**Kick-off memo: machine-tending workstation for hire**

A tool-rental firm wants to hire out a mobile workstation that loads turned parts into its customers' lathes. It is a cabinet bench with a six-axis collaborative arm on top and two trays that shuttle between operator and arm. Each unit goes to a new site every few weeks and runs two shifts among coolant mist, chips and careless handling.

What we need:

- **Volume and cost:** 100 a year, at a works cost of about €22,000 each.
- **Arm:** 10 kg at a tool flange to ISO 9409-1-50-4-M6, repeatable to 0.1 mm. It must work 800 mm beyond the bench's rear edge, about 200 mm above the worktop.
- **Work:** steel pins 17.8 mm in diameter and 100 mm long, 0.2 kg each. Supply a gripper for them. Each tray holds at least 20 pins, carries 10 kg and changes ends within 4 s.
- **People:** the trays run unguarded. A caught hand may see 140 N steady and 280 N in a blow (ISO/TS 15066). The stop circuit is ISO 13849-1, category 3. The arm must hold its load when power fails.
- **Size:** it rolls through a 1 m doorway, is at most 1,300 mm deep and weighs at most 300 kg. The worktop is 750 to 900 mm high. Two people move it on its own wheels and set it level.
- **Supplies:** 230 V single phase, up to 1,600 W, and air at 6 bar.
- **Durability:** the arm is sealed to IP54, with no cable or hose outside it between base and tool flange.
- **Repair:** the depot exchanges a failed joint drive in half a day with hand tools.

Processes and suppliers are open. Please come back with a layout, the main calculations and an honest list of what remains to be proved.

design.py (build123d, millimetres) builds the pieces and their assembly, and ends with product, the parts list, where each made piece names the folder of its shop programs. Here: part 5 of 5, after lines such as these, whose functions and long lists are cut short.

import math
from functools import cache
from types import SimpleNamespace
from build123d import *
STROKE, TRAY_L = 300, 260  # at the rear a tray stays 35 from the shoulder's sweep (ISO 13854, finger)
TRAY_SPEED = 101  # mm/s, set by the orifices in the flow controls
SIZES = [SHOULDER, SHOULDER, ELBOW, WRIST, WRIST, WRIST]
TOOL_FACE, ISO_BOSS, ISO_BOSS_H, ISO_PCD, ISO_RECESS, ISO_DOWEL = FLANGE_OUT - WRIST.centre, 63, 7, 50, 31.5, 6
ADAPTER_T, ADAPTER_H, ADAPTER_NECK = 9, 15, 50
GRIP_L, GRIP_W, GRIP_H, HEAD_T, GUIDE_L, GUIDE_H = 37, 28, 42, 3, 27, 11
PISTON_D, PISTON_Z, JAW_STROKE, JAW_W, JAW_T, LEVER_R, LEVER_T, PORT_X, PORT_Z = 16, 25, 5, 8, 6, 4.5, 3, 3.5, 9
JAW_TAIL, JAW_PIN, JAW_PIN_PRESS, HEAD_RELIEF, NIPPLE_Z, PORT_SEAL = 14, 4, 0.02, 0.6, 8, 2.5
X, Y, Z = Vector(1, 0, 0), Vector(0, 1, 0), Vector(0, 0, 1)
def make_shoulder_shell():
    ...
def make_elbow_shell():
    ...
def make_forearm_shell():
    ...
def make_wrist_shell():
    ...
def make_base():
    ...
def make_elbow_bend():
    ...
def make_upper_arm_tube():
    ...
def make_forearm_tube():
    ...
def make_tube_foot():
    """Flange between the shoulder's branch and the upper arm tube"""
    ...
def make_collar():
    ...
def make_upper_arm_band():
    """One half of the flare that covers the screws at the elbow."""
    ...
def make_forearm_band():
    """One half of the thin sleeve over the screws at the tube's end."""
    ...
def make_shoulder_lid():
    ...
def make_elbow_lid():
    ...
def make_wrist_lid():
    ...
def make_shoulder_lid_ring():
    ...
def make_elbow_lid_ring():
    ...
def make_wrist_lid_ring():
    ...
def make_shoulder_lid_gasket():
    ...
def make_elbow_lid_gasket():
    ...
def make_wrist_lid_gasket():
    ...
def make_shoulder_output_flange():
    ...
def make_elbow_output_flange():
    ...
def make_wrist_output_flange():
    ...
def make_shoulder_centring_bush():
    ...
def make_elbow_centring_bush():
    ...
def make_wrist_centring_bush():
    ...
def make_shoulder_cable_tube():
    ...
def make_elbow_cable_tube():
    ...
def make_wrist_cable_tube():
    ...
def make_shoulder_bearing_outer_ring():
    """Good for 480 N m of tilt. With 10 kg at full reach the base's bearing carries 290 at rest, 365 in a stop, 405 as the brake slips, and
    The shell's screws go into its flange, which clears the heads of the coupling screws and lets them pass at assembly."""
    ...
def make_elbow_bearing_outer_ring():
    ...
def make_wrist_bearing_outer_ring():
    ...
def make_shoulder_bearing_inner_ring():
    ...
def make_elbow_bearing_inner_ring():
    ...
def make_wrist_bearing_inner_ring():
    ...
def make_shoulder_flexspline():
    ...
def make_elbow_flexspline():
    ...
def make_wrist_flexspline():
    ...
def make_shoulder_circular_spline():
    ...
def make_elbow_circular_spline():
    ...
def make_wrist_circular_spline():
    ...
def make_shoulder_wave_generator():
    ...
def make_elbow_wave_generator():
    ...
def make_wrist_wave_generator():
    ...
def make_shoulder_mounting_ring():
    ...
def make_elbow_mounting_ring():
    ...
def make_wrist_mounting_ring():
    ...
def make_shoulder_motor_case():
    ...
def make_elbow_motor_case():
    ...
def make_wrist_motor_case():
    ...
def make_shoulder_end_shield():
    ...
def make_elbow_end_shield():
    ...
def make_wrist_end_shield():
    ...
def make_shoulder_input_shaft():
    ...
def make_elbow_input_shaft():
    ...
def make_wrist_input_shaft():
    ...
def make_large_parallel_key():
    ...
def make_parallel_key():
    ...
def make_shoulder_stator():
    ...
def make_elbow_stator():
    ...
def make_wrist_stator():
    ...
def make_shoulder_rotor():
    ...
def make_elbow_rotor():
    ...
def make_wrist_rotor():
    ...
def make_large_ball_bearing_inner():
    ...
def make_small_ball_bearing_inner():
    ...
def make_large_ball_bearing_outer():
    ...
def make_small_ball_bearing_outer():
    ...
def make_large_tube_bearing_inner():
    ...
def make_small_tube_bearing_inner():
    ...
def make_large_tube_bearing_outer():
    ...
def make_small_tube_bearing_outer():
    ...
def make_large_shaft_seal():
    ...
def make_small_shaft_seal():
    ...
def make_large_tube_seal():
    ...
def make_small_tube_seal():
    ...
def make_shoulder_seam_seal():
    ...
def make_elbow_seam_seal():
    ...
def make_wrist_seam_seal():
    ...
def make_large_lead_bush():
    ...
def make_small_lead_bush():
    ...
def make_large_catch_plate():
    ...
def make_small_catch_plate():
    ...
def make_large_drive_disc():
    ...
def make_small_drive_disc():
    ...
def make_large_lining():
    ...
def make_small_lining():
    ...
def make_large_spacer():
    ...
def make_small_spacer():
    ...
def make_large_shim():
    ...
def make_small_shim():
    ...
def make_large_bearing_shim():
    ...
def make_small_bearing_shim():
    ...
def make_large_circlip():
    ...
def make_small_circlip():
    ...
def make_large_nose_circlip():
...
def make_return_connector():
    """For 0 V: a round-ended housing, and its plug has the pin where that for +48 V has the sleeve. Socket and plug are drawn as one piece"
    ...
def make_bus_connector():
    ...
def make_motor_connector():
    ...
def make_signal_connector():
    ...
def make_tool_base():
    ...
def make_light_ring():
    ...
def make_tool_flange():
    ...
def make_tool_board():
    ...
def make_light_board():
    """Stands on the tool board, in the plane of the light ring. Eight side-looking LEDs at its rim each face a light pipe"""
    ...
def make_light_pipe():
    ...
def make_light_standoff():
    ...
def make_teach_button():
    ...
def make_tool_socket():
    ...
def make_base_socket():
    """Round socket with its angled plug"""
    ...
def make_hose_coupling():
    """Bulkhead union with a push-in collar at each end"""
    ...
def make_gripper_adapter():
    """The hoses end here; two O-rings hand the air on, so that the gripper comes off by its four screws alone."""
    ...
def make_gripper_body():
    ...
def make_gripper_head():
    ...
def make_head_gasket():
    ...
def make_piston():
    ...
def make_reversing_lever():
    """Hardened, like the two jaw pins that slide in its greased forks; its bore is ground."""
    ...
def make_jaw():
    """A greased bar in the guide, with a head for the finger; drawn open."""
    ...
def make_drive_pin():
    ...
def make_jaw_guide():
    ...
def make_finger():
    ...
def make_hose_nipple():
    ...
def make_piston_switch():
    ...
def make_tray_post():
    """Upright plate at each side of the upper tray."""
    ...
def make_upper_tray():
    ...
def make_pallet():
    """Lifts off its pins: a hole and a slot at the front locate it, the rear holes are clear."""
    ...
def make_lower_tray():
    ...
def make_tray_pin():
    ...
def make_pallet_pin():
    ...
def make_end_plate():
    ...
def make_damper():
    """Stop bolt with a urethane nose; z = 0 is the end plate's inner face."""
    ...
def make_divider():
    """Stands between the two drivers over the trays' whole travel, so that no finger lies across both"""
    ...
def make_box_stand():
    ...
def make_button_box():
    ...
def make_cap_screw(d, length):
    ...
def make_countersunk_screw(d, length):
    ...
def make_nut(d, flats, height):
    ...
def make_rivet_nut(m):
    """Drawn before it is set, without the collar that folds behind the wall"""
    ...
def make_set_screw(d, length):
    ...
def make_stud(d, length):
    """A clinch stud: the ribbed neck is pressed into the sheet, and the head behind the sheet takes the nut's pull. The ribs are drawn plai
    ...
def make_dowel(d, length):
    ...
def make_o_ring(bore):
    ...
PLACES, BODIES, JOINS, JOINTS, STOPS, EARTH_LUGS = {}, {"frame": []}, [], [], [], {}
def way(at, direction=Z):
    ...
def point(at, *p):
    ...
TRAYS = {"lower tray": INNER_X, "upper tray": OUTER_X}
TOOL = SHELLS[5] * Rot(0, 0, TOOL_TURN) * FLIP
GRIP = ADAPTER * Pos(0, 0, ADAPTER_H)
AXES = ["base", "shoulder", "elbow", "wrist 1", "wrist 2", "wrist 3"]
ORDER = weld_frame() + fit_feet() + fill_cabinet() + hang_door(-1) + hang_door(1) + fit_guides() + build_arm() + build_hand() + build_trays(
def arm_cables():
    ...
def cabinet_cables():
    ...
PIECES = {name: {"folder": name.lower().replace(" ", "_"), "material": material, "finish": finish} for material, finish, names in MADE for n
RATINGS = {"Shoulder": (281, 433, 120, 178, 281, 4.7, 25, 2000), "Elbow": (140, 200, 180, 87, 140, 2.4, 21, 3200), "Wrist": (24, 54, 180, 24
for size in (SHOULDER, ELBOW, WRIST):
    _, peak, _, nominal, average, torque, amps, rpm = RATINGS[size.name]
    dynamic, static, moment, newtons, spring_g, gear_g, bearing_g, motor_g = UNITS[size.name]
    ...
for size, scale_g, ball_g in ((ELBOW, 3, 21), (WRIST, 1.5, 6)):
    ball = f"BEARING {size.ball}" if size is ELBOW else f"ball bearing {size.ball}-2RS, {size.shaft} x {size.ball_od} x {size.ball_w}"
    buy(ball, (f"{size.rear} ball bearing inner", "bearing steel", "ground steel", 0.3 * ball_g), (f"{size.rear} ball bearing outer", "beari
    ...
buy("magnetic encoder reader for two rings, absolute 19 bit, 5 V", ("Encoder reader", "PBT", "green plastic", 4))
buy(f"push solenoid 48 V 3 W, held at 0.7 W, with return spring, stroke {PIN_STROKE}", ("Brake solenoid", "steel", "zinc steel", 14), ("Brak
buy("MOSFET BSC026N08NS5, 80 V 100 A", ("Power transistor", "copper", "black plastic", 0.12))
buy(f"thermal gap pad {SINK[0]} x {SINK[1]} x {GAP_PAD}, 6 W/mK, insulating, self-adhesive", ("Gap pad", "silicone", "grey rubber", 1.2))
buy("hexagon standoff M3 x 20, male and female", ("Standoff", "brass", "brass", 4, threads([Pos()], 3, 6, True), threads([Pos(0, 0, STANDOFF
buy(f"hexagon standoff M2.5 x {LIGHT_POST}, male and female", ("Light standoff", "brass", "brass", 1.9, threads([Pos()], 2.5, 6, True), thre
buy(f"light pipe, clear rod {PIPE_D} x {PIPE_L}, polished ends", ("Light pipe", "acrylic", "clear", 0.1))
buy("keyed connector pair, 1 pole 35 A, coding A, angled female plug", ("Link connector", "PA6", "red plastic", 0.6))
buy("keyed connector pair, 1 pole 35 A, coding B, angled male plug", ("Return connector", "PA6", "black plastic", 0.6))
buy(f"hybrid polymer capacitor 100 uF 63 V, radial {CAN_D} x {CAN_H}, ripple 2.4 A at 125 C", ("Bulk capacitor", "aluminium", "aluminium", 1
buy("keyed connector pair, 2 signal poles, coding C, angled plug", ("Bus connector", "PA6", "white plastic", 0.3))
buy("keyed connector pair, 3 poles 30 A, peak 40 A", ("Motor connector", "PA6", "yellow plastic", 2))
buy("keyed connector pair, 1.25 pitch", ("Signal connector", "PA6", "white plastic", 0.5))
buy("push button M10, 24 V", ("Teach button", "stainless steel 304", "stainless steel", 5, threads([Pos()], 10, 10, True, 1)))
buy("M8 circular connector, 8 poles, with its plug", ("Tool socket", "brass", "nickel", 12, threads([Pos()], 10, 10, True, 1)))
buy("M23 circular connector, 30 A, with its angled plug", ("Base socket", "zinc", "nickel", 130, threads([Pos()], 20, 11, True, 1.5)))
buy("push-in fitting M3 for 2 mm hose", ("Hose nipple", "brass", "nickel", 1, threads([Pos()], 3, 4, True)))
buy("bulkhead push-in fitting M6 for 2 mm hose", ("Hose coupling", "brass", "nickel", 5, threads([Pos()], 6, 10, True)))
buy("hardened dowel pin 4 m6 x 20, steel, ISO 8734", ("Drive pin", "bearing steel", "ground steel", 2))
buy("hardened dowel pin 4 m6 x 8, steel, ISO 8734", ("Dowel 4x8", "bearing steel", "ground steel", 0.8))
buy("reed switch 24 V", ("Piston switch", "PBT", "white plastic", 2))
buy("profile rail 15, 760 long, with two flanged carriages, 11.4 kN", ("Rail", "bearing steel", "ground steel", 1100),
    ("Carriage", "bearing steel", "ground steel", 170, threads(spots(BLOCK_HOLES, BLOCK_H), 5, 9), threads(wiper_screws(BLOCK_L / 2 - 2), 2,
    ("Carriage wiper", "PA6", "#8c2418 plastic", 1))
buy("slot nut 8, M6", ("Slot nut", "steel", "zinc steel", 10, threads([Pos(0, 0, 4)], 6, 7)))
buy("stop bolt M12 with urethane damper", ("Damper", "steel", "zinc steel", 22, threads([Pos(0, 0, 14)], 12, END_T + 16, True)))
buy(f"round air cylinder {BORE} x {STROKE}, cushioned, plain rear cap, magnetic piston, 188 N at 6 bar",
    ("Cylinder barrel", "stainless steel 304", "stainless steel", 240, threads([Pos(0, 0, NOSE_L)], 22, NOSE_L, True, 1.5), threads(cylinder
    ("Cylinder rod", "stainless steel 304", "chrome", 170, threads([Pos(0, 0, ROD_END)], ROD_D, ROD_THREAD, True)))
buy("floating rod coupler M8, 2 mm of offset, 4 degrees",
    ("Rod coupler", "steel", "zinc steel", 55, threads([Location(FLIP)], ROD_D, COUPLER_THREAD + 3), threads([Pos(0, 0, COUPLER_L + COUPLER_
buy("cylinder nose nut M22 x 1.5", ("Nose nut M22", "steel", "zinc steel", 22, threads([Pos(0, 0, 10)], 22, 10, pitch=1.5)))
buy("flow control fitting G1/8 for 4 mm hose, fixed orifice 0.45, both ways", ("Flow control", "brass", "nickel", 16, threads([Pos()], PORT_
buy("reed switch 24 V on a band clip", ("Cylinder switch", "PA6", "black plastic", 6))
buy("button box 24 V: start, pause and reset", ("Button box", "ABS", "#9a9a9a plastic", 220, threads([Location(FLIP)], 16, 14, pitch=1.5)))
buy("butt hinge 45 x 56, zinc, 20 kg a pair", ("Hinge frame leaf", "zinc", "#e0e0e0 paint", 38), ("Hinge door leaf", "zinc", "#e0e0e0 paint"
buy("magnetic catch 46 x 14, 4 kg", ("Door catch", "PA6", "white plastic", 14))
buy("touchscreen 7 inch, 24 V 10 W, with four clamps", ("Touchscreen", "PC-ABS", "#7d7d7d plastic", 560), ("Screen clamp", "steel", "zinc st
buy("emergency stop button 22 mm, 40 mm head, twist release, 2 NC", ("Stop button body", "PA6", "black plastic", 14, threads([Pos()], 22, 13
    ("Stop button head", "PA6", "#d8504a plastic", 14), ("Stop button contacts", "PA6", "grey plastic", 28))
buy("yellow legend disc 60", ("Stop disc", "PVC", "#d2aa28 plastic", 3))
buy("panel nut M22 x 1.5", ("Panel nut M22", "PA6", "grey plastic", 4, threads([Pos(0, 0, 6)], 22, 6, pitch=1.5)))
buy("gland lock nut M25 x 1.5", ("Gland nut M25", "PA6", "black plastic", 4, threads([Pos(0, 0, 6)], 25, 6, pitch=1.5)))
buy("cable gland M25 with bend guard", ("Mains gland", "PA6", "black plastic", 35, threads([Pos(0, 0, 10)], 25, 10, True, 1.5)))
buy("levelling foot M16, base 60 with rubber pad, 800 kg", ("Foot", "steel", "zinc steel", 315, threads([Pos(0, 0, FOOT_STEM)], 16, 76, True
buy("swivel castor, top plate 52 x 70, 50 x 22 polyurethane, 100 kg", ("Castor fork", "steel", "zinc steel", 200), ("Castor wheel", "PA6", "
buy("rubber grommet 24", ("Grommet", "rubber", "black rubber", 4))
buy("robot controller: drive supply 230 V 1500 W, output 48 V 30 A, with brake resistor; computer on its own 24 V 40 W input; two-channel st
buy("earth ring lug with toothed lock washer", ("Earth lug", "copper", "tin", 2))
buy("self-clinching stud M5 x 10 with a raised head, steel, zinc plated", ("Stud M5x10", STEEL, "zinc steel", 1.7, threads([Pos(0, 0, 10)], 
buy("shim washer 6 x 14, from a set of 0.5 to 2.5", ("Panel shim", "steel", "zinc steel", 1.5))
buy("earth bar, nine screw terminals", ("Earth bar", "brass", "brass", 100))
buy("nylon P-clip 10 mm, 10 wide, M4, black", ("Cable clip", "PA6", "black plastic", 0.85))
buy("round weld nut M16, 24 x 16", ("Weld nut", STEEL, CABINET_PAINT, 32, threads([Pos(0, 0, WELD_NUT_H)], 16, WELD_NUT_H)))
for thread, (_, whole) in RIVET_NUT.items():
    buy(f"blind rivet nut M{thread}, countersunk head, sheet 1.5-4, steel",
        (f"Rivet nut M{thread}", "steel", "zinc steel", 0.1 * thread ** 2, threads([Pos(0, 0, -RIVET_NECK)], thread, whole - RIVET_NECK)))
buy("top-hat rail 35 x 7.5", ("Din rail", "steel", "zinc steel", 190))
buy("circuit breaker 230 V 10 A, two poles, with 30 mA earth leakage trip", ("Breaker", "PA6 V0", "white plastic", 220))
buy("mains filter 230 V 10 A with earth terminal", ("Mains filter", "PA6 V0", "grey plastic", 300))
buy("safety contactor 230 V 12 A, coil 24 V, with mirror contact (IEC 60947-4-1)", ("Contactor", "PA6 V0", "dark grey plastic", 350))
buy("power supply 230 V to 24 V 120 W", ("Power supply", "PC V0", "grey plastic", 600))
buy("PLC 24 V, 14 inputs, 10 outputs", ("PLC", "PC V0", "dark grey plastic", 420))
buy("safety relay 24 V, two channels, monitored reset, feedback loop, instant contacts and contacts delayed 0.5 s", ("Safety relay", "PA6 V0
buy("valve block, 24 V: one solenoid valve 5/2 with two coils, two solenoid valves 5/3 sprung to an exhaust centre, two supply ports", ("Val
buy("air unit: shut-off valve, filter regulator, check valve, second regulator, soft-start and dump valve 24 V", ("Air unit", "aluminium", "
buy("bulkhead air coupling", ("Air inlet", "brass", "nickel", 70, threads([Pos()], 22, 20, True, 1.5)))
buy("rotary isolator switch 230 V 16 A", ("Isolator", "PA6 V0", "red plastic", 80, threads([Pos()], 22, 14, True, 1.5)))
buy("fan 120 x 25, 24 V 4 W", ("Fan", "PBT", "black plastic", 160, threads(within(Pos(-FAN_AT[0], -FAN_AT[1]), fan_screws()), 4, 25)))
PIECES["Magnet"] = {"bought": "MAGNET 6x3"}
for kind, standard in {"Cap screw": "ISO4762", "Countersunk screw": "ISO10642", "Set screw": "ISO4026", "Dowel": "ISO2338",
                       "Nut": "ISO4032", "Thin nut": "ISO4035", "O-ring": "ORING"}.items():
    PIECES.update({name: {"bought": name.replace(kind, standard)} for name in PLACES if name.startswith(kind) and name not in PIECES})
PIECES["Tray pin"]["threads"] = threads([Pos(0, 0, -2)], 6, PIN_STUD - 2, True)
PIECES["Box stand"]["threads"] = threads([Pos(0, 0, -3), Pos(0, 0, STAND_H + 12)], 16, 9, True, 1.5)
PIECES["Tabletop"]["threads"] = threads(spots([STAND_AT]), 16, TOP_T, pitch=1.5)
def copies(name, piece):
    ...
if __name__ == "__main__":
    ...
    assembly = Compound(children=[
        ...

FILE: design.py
        *copies("Divider", make_divider()),  # Divider
        *copies("End plate", make_end_plate()),  # End plate
        *copies("Damper", make_damper()),  # Damper
        *copies("Base", make_base()),  # Base
        *copies("Shoulder shell", make_shoulder_shell()),  # Shoulder shell
        *copies("Hose coupling", make_hose_coupling()),  # Hose coupling
        *copies("Base socket", make_base_socket()),  # Base socket
        *copies("Shoulder motor case", make_shoulder_motor_case()),  # Shoulder motor case
        *copies("Shoulder input shaft", make_shoulder_input_shaft()),  # Shoulder input shaft
        *copies("Shoulder output flange", make_shoulder_output_flange()),  # Shoulder output flange
        *copies("Shoulder seam seal", make_shoulder_seam_seal()),  # Shoulder seam seal
        *copies("Shoulder cable tube", make_shoulder_cable_tube()),  # Shoulder cable tube
        *copies("Shoulder stator", make_shoulder_stator()),  # Shoulder stator
        *copies("Large ball bearing inner", make_large_ball_bearing_inner()),  # Large ball bearing inner
        *copies("Large ball bearing outer", make_large_ball_bearing_outer()),  # Large ball bearing outer
        *copies("Shoulder rotor", make_shoulder_rotor()),  # Shoulder rotor
        *copies("Large tube seal", make_large_tube_seal()),  # Large tube seal
        *copies("Shoulder end shield", make_shoulder_end_shield()),  # Shoulder end shield
        *copies("Large lead bush", make_large_lead_bush()),  # Large lead bush
        *copies("Large shaft seal", make_large_shaft_seal()),  # Large shaft seal
        *copies("Large parallel key", make_large_parallel_key()),  # Large parallel key
        *copies("Shoulder wave generator", make_shoulder_wave_generator()),  # Shoulder wave generator
        *copies("Large nose circlip", make_large_nose_circlip()),  # Large nose circlip
        *copies("Shoulder circular spline", make_shoulder_circular_spline()),  # Shoulder circular spline
        *copies("Shoulder mounting ring", make_shoulder_mounting_ring()),  # Shoulder mounting ring
        *copies("Shoulder bearing inner ring", make_shoulder_bearing_inner_ring()),  # Shoulder bearing inner ring
        *copies("Shoulder centring bush", make_shoulder_centring_bush()),  # Shoulder centring bush
        *copies("Shoulder bearing outer ring", make_shoulder_bearing_outer_ring()),  # Shoulder bearing outer ring
        *copies("Shoulder flexspline", make_shoulder_flexspline()),  # Shoulder flexspline
        *copies("Large tube bearing inner", make_large_tube_bearing_inner()),  # Large tube bearing inner
        *copies("Large tube bearing outer", make_large_tube_bearing_outer()),  # Large tube bearing outer
        *copies("Large spacer", make_large_spacer()),  # Large spacer
        *copies("Large drive disc", make_large_drive_disc()),  # Large drive disc
        *copies("Large lining", make_large_lining()),  # Large lining
        *copies("Large catch plate", make_large_catch_plate()),  # Large catch plate
        *copies("Shoulder wave spring", make_shoulder_wave_spring()),  # Shoulder wave spring
        *copies("Large shim", make_large_shim()),  # Large shim
        *copies("Large bearing shim", make_large_bearing_shim()),  # Large bearing shim
        *copies("Large circlip", make_large_circlip()),  # Large circlip
        *copies("Brake plunger", make_brake_plunger()),  # Brake plunger
        *copies("Brake pin", make_brake_pin()),  # Brake pin
        *copies("Brake solenoid", make_brake_solenoid()),  # Brake solenoid
        *copies("Large motor encoder ring", make_large_motor_encoder_ring()),  # Large motor encoder ring
        *copies("Encoder reader", make_encoder_reader()),  # Encoder reader
        *copies("Large output encoder ring", make_large_output_encoder_ring()),  # Large output encoder ring
        *copies("Standoff", make_standoff()),  # Standoff
        *copies("Large drive board", make_large_drive_board()),  # Large drive board
        *copies("Motor connector", make_motor_connector()),  # Motor connector
        *copies("Signal connector", make_signal_connector()),  # Signal connector
        *copies("Link connector", make_link_connector()),  # Link connector
        *copies("Return connector", make_return_connector()),  # Return connector
        *copies("Bus connector", make_bus_connector()),  # Bus connector
        *copies("Power transistor", make_power_transistor()),  # Power transistor
        *copies("Bulk capacitor", make_bulk_capacitor()),  # Bulk capacitor
        *copies("Shoulder heat sink", make_shoulder_heat_sink()),  # Shoulder heat sink
        *copies("Gap pad", make_gap_pad()),  # Gap pad
        *copies("Shoulder lid gasket", make_shoulder_lid_gasket()),  # Shoulder lid gasket
        *copies("Shoulder lid", make_shoulder_lid()),  # Shoulder lid
        *copies("Shoulder lid ring", make_shoulder_lid_ring()),  # Shoulder lid ring
        *copies("Tube foot", make_tube_foot()),  # Tube foot
        *copies("Upper arm tube", make_upper_arm_tube()),  # Upper arm tube
        *copies("Collar", make_collar()),  # Collar
        *copies("Elbow shell", make_elbow_shell()),  # Elbow shell
        *copies("Upper arm band", make_upper_arm_band()),  # Upper arm band
        *copies("Elbow bend", make_elbow_bend()),  # Elbow bend
        *copies("Forearm tube", make_forearm_tube()),  # Forearm tube
        *copies("Forearm band", make_forearm_band()),  # Forearm band
        *copies("Forearm shell", make_forearm_shell()),  # Forearm shell
        *copies("Elbow motor case", make_elbow_motor_case()),  # Elbow motor case
        *copies("Elbow input shaft", make_elbow_input_shaft()),  # Elbow input shaft
        *copies("Elbow output flange", make_elbow_output_flange()),  # Elbow output flange
        *copies("Elbow seam seal", make_elbow_seam_seal()),  # Elbow seam seal
        *copies("Elbow cable tube", make_elbow_cable_tube()),  # Elbow cable tube
        *copies("Elbow stator", make_elbow_stator()),  # Elbow stator
        *copies("Elbow rotor", make_elbow_rotor()),  # Elbow rotor
        *copies("Elbow end shield", make_elbow_end_shield()),  # Elbow end shield
        *copies("Elbow wave generator", make_elbow_wave_generator()),  # Elbow wave generator
        *copies("Elbow circular spline", make_elbow_circular_spline()),  # Elbow circular spline
        *copies("Elbow mounting ring", make_elbow_mounting_ring()),  # Elbow mounting ring
        *copies("Elbow bearing inner ring", make_elbow_bearing_inner_ring()),  # Elbow bearing inner ring
        *copies("Elbow centring bush", make_elbow_centring_bush()),  # Elbow centring bush
        *copies("Elbow bearing outer ring", make_elbow_bearing_outer_ring()),  # Elbow bearing outer ring
        *copies("Elbow flexspline", make_elbow_flexspline()),  # Elbow flexspline
        *copies("Elbow wave spring", make_elbow_wave_spring()),  # Elbow wave spring
        *copies("Elbow heat sink", make_elbow_heat_sink()),  # Elbow heat sink
        *copies("Elbow lid gasket", make_elbow_lid_gasket()),  # Elbow lid gasket
        *copies("Elbow lid", make_elbow_lid()),  # Elbow lid
        *copies("Elbow lid ring", make_elbow_lid_ring()),  # Elbow lid ring
        *copies("Wrist shell", make_wrist_shell()),  # Wrist shell
        *copies("Wrist motor case", make_wrist_motor_case()),  # Wrist motor case
        *copies("Wrist input shaft", make_wrist_input_shaft()),  # Wrist input shaft
        *copies("Wrist output flange", make_wrist_output_flange()),  # Wrist output flange
        *copies("Wrist seam seal", make_wrist_seam_seal()),  # Wrist seam seal
        *copies("Wrist cable tube", make_wrist_cable_tube()),  # Wrist cable tube
        *copies("Wrist stator", make_wrist_stator()),  # Wrist stator
        *copies("Small ball bearing inner", make_small_ball_bearing_inner()),  # Small ball bearing inner
        *copies("Small ball bearing outer", make_small_ball_bearing_outer()),  # Small ball bearing outer
        *copies("Wrist rotor", make_wrist_rotor()),  # Wrist rotor
        *copies("Small tube seal", make_small_tube_seal()),  # Small tube seal
        *copies("Wrist end shield", make_wrist_end_shield()),  # Wrist end shield
        *copies("Small lead bush", make_small_lead_bush()),  # Small lead bush
        *copies("Small shaft seal", make_small_shaft_seal()),  # Small shaft seal
        *copies("Parallel key", make_parallel_key()),  # Parallel key
        *copies("Wrist wave generator", make_wrist_wave_generator()),  # Wrist wave generator
        *copies("Small nose circlip", make_small_nose_circlip()),  # Small nose circlip
        *copies("Wrist circular spline", make_wrist_circular_spline()),  # Wrist circular spline
        *copies("Wrist mounting ring", make_wrist_mounting_ring()),  # Wrist mounting ring
        *copies("Wrist bearing inner ring", make_wrist_bearing_inner_ring()),  # Wrist bearing inner ring
        *copies("Wrist centring bush", make_wrist_centring_bush()),  # Wrist centring bush
        *copies("Wrist bearing outer ring", make_wrist_bearing_outer_ring()),  # Wrist bearing outer ring
        *copies("Wrist flexspline", make_wrist_flexspline()),  # Wrist flexspline
        *copies("Small tube bearing inner", make_small_tube_bearing_inner()),  # Small tube bearing inner
        *copies("Small tube bearing outer", make_small_tube_bearing_outer()),  # Small tube bearing outer
        *copies("Small spacer", make_small_spacer()),  # Small spacer
        *copies("Small drive disc", make_small_drive_disc()),  # Small drive disc
        *copies("Small lining", make_small_lining()),  # Small lining
        *copies("Small catch plate", make_small_catch_plate()),  # Small catch plate
        *copies("Wrist wave spring", make_wrist_wave_spring()),  # Wrist wave spring

        *copies("Small shim", make_small_shim()),  # Small shim
        *copies("Small bearing shim", make_small_bearing_shim()),  # Small bearing shim
        *copies("Small circlip", make_small_circlip()),  # Small circlip
        *copies("Small motor encoder ring", make_small_motor_encoder_ring()),  # Small motor encoder ring
        *copies("Small output encoder ring", make_small_output_encoder_ring()),  # Small output encoder ring
        *copies("Small drive board", make_small_drive_board()),  # Small drive board
        *copies("Wrist lid gasket", make_wrist_lid_gasket()),  # Wrist lid gasket
        *copies("Wrist lid", make_wrist_lid()),  # Wrist lid
        *copies("Wrist lid ring", make_wrist_lid_ring()),  # Wrist lid ring
        *copies("Tool base", make_tool_base()),  # Tool base
        *copies("Tool flange", make_tool_flange()),  # Tool flange
        *copies("Tool board", make_tool_board()),  # Tool board
        *copies("Teach button", make_teach_button()),  # Teach button
        *copies("Tool socket", make_tool_socket()),  # Tool socket
        *copies("Light ring", make_light_ring()),  # Light ring
        *copies("Light pipe", make_light_pipe()),  # Light pipe
        *copies("Light board", make_light_board()),  # Light board
        *copies("Light standoff", make_light_standoff()),  # Light standoff
        *copies("Hose nipple", make_hose_nipple()),  # Hose nipple
        *copies("Gripper adapter", make_gripper_adapter()),  # Gripper adapter
        *copies("Gripper body", make_gripper_body()),  # Gripper body
        *copies("Piston", make_piston()),  # Piston
        *copies("Head gasket", make_head_gasket()),  # Head gasket
        *copies("Gripper head", make_gripper_head()),  # Gripper head
        *copies("Reversing lever", make_reversing_lever()),  # Reversing lever
        *copies("Jaw", make_jaw()),  # Jaw
        *copies("Drive pin", make_drive_pin()),  # Drive pin
        *copies("Finger", make_finger()),  # Finger
        *copies("Piston switch", make_piston_switch()),  # Piston switch
        *copies("Jaw guide", make_jaw_guide()),  # Jaw guide
        *copies("Lower tray", make_lower_tray()),  # Lower tray
        *copies("Tray pin", make_tray_pin()),  # Tray pin
        *copies("Tray post", make_tray_post()),  # Tray post
        *copies("Upper tray", make_upper_tray()),  # Upper tray
        *copies("Pallet pin", make_pallet_pin()),  # Pallet pin
        *copies("Pallet", make_pallet()),  # Pallet
        *copies("Box stand", make_box_stand()),  # Box stand
        *copies("Button box", make_button_box()),  # Button box
        *copies("Cap screw M10x20", make_cap_screw(10, 20)),  # Cap screw M10x20
        *copies("Cap screw M2.5x16", make_cap_screw(2.5, 16)),  # Cap screw M2.5x16
        *copies("Cap screw M2.5x6", make_cap_screw(2.5, 6)),  # Cap screw M2.5x6
        *copies("Cap screw M2.5x8", make_cap_screw(2.5, 8)),  # Cap screw M2.5x8
        *copies("Cap screw M2x6", make_cap_screw(2, 6)),  # Cap screw M2x6
        *copies("Cap screw M3x10", make_cap_screw(3, 10)),  # Cap screw M3x10
        *copies("Cap screw M3x16", make_cap_screw(3, 16)),  # Cap screw M3x16
        *copies("Cap screw M3x30", make_cap_screw(3, 30)),  # Cap screw M3x30
        *copies("Cap screw M3x40", make_cap_screw(3, 40)),  # Cap screw M3x40
        *copies("Cap screw M3x6", make_cap_screw(3, 6)),  # Cap screw M3x6
        *copies("Cap screw M3x60", make_cap_screw(3, 60)),  # Cap screw M3x60
        *copies("Cap screw M4x10", make_cap_screw(4, 10)),  # Cap screw M4x10
        *copies("Cap screw M4x12", make_cap_screw(4, 12)),  # Cap screw M4x12
        *copies("Cap screw M4x16", make_cap_screw(4, 16)),  # Cap screw M4x16
        *copies("Cap screw M4x20", make_cap_screw(4, 20)),  # Cap screw M4x20
        *copies("Cap screw M4x45", make_cap_screw(4, 45)),  # Cap screw M4x45
        *copies("Cap screw M5x10", make_cap_screw(5, 10)),  # Cap screw M5x10
        *copies("Cap screw M5x12", make_cap_screw(5, 12)),  # Cap screw M5x12
        *copies("Cap screw M5x16", make_cap_screw(5, 16)),  # Cap screw M5x16
        *copies("Cap screw M5x35", make_cap_screw(5, 35)),  # Cap screw M5x35
        *copies("Cap screw M5x40", make_cap_screw(5, 40)),  # Cap screw M5x40
        *copies("Cap screw M5x8", make_cap_screw(5, 8)),  # Cap screw M5x8
        *copies("Cap screw M6x10", make_cap_screw(6, 10)),  # Cap screw M6x10
        *copies("Cap screw M6x12", make_cap_screw(6, 12)),  # Cap screw M6x12
        *copies("Cap screw M6x16", make_cap_screw(6, 16)),  # Cap screw M6x16
        *copies("Cap screw M6x20", make_cap_screw(6, 20)),  # Cap screw M6x20
        *copies("Cap screw M8x16", make_cap_screw(8, 16)),  # Cap screw M8x16
        *copies("Cap screw M8x20", make_cap_screw(8, 20)),  # Cap screw M8x20
        *copies("Cap screw M8x25", make_cap_screw(8, 25)),  # Cap screw M8x25
        *copies("Countersunk screw M3x12", make_countersunk_screw(3, 12)),  # Countersunk screw M3x12
        *copies("Countersunk screw M3x8", make_countersunk_screw(3, 8)),  # Countersunk screw M3x8
        *copies("Countersunk screw M4x10", make_countersunk_screw(4, 10)),  # Countersunk screw M4x10
        *copies("Countersunk screw M4x16", make_countersunk_screw(4, 16)),  # Countersunk screw M4x16
        *copies("Countersunk screw M4x20", make_countersunk_screw(4, 20)),  # Countersunk screw M4x20
        *copies("Countersunk screw M5x12", make_countersunk_screw(5, 12)),  # Countersunk screw M5x12
        *copies("Countersunk screw M5x16", make_countersunk_screw(5, 16)),  # Countersunk screw M5x16
        *copies("Countersunk screw M5x20", make_countersunk_screw(5, 20)),  # Countersunk screw M5x20
        *copies("Countersunk screw M6x20", make_countersunk_screw(6, 20)),  # Countersunk screw M6x20
        *copies("Countersunk screw M6x25", make_countersunk_screw(6, 25)),  # Countersunk screw M6x25
        *copies("Dowel 3x8", make_dowel(3, 8)),  # Dowel 3x8
        *copies("Dowel 4x10", make_dowel(4, 10)),  # Dowel 4x10
        *copies("Dowel 4x8", make_dowel(4, 8)),  # Dowel 4x8
        *copies("Dowel 5x12", make_dowel(5, 12)),  # Dowel 5x12
        *copies("Dowel 6x10", make_dowel(6, 10)),  # Dowel 6x10
        *copies("Dowel 8x20", make_dowel(8, 20)),  # Dowel 8x20
        *copies("Gland nut M25", make_nut(25, 32, 6)),  # Gland nut M25
        *copies("Magnet", make_dowel(6, 3)),  # Magnet
        *copies("Nose nut M22", make_nut(22, 27, 10)),  # Nose nut M22
        *copies("Nut M4", make_nut(4, 7, 3.2)),  # Nut M4
        *copies("Nut M5", make_nut(5, 8, 4.7)),  # Nut M5
        *copies("Nut M6", make_nut(6, 10, 5.2)),  # Nut M6
        *copies("O-ring 13.5x1.5", make_o_ring(13.5)),  # O-ring 13.5x1.5
        *copies("O-ring 2.5x1.5", make_o_ring(2.5)),  # O-ring 2.5x1.5
        *copies("Panel nut M22", make_nut(22, 27, 6)),  # Panel nut M22
        *copies("Rivet nut M3", make_rivet_nut(3)),  # Rivet nut M3
        *copies("Rivet nut M4", make_rivet_nut(4)),  # Rivet nut M4
        *copies("Rivet nut M5", make_rivet_nut(5)),  # Rivet nut M5
        *copies("Rivet nut M6", make_rivet_nut(6)),  # Rivet nut M6
        *copies("Set screw M3x4", make_set_screw(3, 4)),  # Set screw M3x4
        *copies("Stud M5x10", make_stud(5, 10)),  # Stud M5x10
        *copies("Thin nut M8", make_nut(8, 13, 4)),  # Thin nut M8
        *copies("Thin nut M12", make_nut(12, 18, 6)),  # Thin nut M12
        *copies("Thin nut M16", make_nut(16, 24, 8)),  # Thin nut M16
    ])

    OVER_TRAY, AT_TRAY = {"base": -42, "shoulder": 8.8, "elbow": -43.7, "wrist 1": -34.9, "wrist 3": 75}, {"shoulder": 1.3, "elbow": -46.9, "wrist 1": -45.6}
    product = {
        "name": "Cobot workstation with two shuttle trays",
        "yearly": 100,
        "pieces": PIECES,
        "bodies": BODIES,
        "joins": JOINS,
        # The ranges are the arm's own. On this table the controller also keeps the upper arm 25 off guides, trays and button box (ISO 13854, finger):
        #   with the base as drawn the shoulder stays within -60 and 95 degrees (it would touch at -82 and 120), and at any other swing within -40 and 70.
        "joints": JOINTS,
        "stops": STOPS,
        "loops": [{"type": "slot", "between": [other, jaw], "at": point(GRIP, side * JAW_STROKE / 2, side * LEVER_R, z), "axis": way(GRIP), "along": way(GRIP, along)}
                  for jaw, other, side, z, along in (("first jaw", "piston", 1, PISTON_Z + 4.5, Y),
                                                     ("first jaw", "lever", 1, GRIP_H - 1.5, Vector(JAW_STROKE / 2, LEVER_R).normalized()),
                                                     ("second jaw", "lever", -1, GRIP_H - 1.5, Vector(JAW_STROKE / 2, LEVER_R).normalized()))],
        "couples": [{"follows": axis + " rotor", "drive": axis, "ratio": 100 if i < 2 else -100, "unit": True,
                     "between": [f"{s.name} {n}-{SIZES[:i + 1].count(s)}" for n in ("wave generator", "flexspline")]} for i, (axis, s) in enumerate(zip(AXES, SIZES))],
        "drives": [{"joint": axis, "by": [f"{s.name} {n}-{SIZES[:i + 1].count(s)}" for n in ("stator", "rotor")], "brake": True,
                    **dict(zip(("rated", "peak", "speed"), RATINGS[s.name]))} for i, (axis, s) in enumerate(zip(AXES, SIZES))]
                  + [{"joint": tray, "by": [f"Cylinder barrel-{k}", f"Cylinder rod-{k}"], "rated": 66, "peak": 79, "speed": TRAY_SPEED} for k, tray in enumerate(TRAYS, 1)]
                  + [{"joint": "grip", "by": ["Gripper body-1", "Piston-1"], "rated": 110, "peak": 120, "speed": 25}],
        # The piston's force is shared by two jaws; friction in the guide leaves about 37 N at each finger.
        "tools": [{"on": "Tool flange-1", "at": point(TOOL, 0, 0, TOOL_FACE), "payload_kg": 10}],
        # 230 V 10 A: gland, isolator, breaker, filter; from there to the 24 V supply, and through two contactors in series to the controller's drive supply.
        #   The flex from the gland to the wall is left off, and all terminals are shrouded. The supply's earth goes from the filter to the earth bar,
        #   and from there a wire each to frame, tabletop, floor, three walls and two doors, on spots that are masked from the paint.
        # 48 V 30 A, from the controller: arm cable, base socket, then a red and a black wire (PTFE, 2.5 mm2 to wrist 1, 1 mm2 beyond) and a CAN pair from board to board.
        #   The plugs for +48 V, 0 V and the bus are coded differently. A 10 A fuse at the inlet of each wrist board guards it and the thin wires behind it;
        #   each large board has one of 20 A before its bridge, the tool board one of 2 A. Behind each fuse a suppressor diode clamps spikes, and blows it if the poles are crossed.
        #   The bridges switch on 500 and 200 uF, with ceramics beside each leg: 0.8 and 0.5 V of ripple at 20 kHz and peak current. The brake resistor holds the bus under 54 V.
        #   With 10 kg at the tool's 1.5 m/s, shoulder and elbow draw about 19 A together; the controller plans each move to stay under 30 A.
        #   The twisted pair is drawn as one white strand
        #   Each drive board feeds its motor (three phase leads), its brake solenoid (switched, two cores) and its encoder reader (5 V and data).
        #   The tool board makes 24 V 1.5 A for the tool socket and the gripper's piston switch, and serves the two buttons and the light board (two cores, 16 mA).
        # 24 V 5 A, from the supply: the controller's computer, PLC, safety relay and fan, 3.5 A in all. The PLC serves the screen, start and pause, the three valves and the four cylinder switches.
        # Stop, category 1, in two channels (ISO 13849-1, category 3): both contacts go to the safety relay. At once it tells the controller to brake with the motors, and cuts the tray valves' coils and the dump valve.
        #   After 0.5 s it drops both contactors, each by its own output, and the brake pins rise into standing catch plates; the computer stays on.
        #   If the mains fail, the braking motors feed the solenoids until they are slow.
        #   The tray valves spring to their centre and vent both ends of each cylinder, so a tray can be pushed by hand. The gripper's valve stays switched, and its check valve keeps the grip.
        # Reset: the button box's third button has its own lead to the relay, in series with both contactors' mirror contacts, so a welded contactor bars it.
        #   A lead between relay and PLC reports the state, and lets the PLC open the dump valve only at the next start, with the tray valves already switched.
        # Air, 6 bar: inlet, air unit, valve block; two hoses to each tray cylinder, and two to the couplings in the base and on through all six hollow shafts to the gripper's adapter.
        #   The trays are open, so their force and speed are limited to what ISO/TS 15066 allows on a hand: 140 N steady, 280 N in a blow, 0.49 J.
        #   Their regulator is locked at 2.5 bar, which gives 79 N. The fixed orifices hold them to 101 mm/s, and to 109 from vented cylinders under the 5 s soft start.
        #   Both shuttles with their loads, 37 kg, then have 0.22 J, and a hand between them meets a peak of 277 N.
        #   The gripper's hoses part at a barbed union under each lid, and are drawn in one length
        "cables": arm_cables() + cabinet_cables(),
        # Screws in the arm are class 12.9. Those in the arm, gripper, guides and hinges are set with thread locker.
        "order": ORDER,
        "show": [{"move": OVER_TRAY, "seconds": 1.2}, {"move": AT_TRAY, "seconds": 0.6}, {"move": {"grip": -2}, "seconds": 0.3}, {"move": OVER_TRAY, "seconds": 0.6},
                 {"move": {"base": 30, "shoulder": -25, "elbow": 20, "wrist 1": -5, "wrist 2": 60, "wrist 3": -45}, "seconds": 1.4},
                 {"move": {**dict.fromkeys([*AXES, "grip"], 0), "lower tray": -STROKE, "upper tray": STROKE}, "seconds": STROKE / TRAY_SPEED, "steady": True}],
        "carries": [{"on": ["Pallet-1"], "newtons": 100}, {"on": ["Lower tray-1"], "newtons": 100}],
        # Mass: 40 kg for the arm, and an estimate of 220 kg for cabinet, trays and gripper.
        "spec": {"grams": 260000, "volts": 230, "watts": 1600, "mates": [["Tool flange-1", "PCD 50"]],
                 "loads": [{"on": "Tool flange-1", "newtons": 100, "way": -Z, "at": point(TOOL, 0, 0, TOOL_FACE)}, {"in": "Gripper body-1", "bar": 6}],
                 "flows": [{"of": "air", "bar": 6, "bore": 1, "in": point(GRIP, side * PORT_X, 0, NIPPLE_Z - ADAPTER_H - 7), "out": point(GRIP, side * (GRIP_L / 2 - 1), 0, PISTON_Z - 6)} for side in (-1, 1)]},
    }
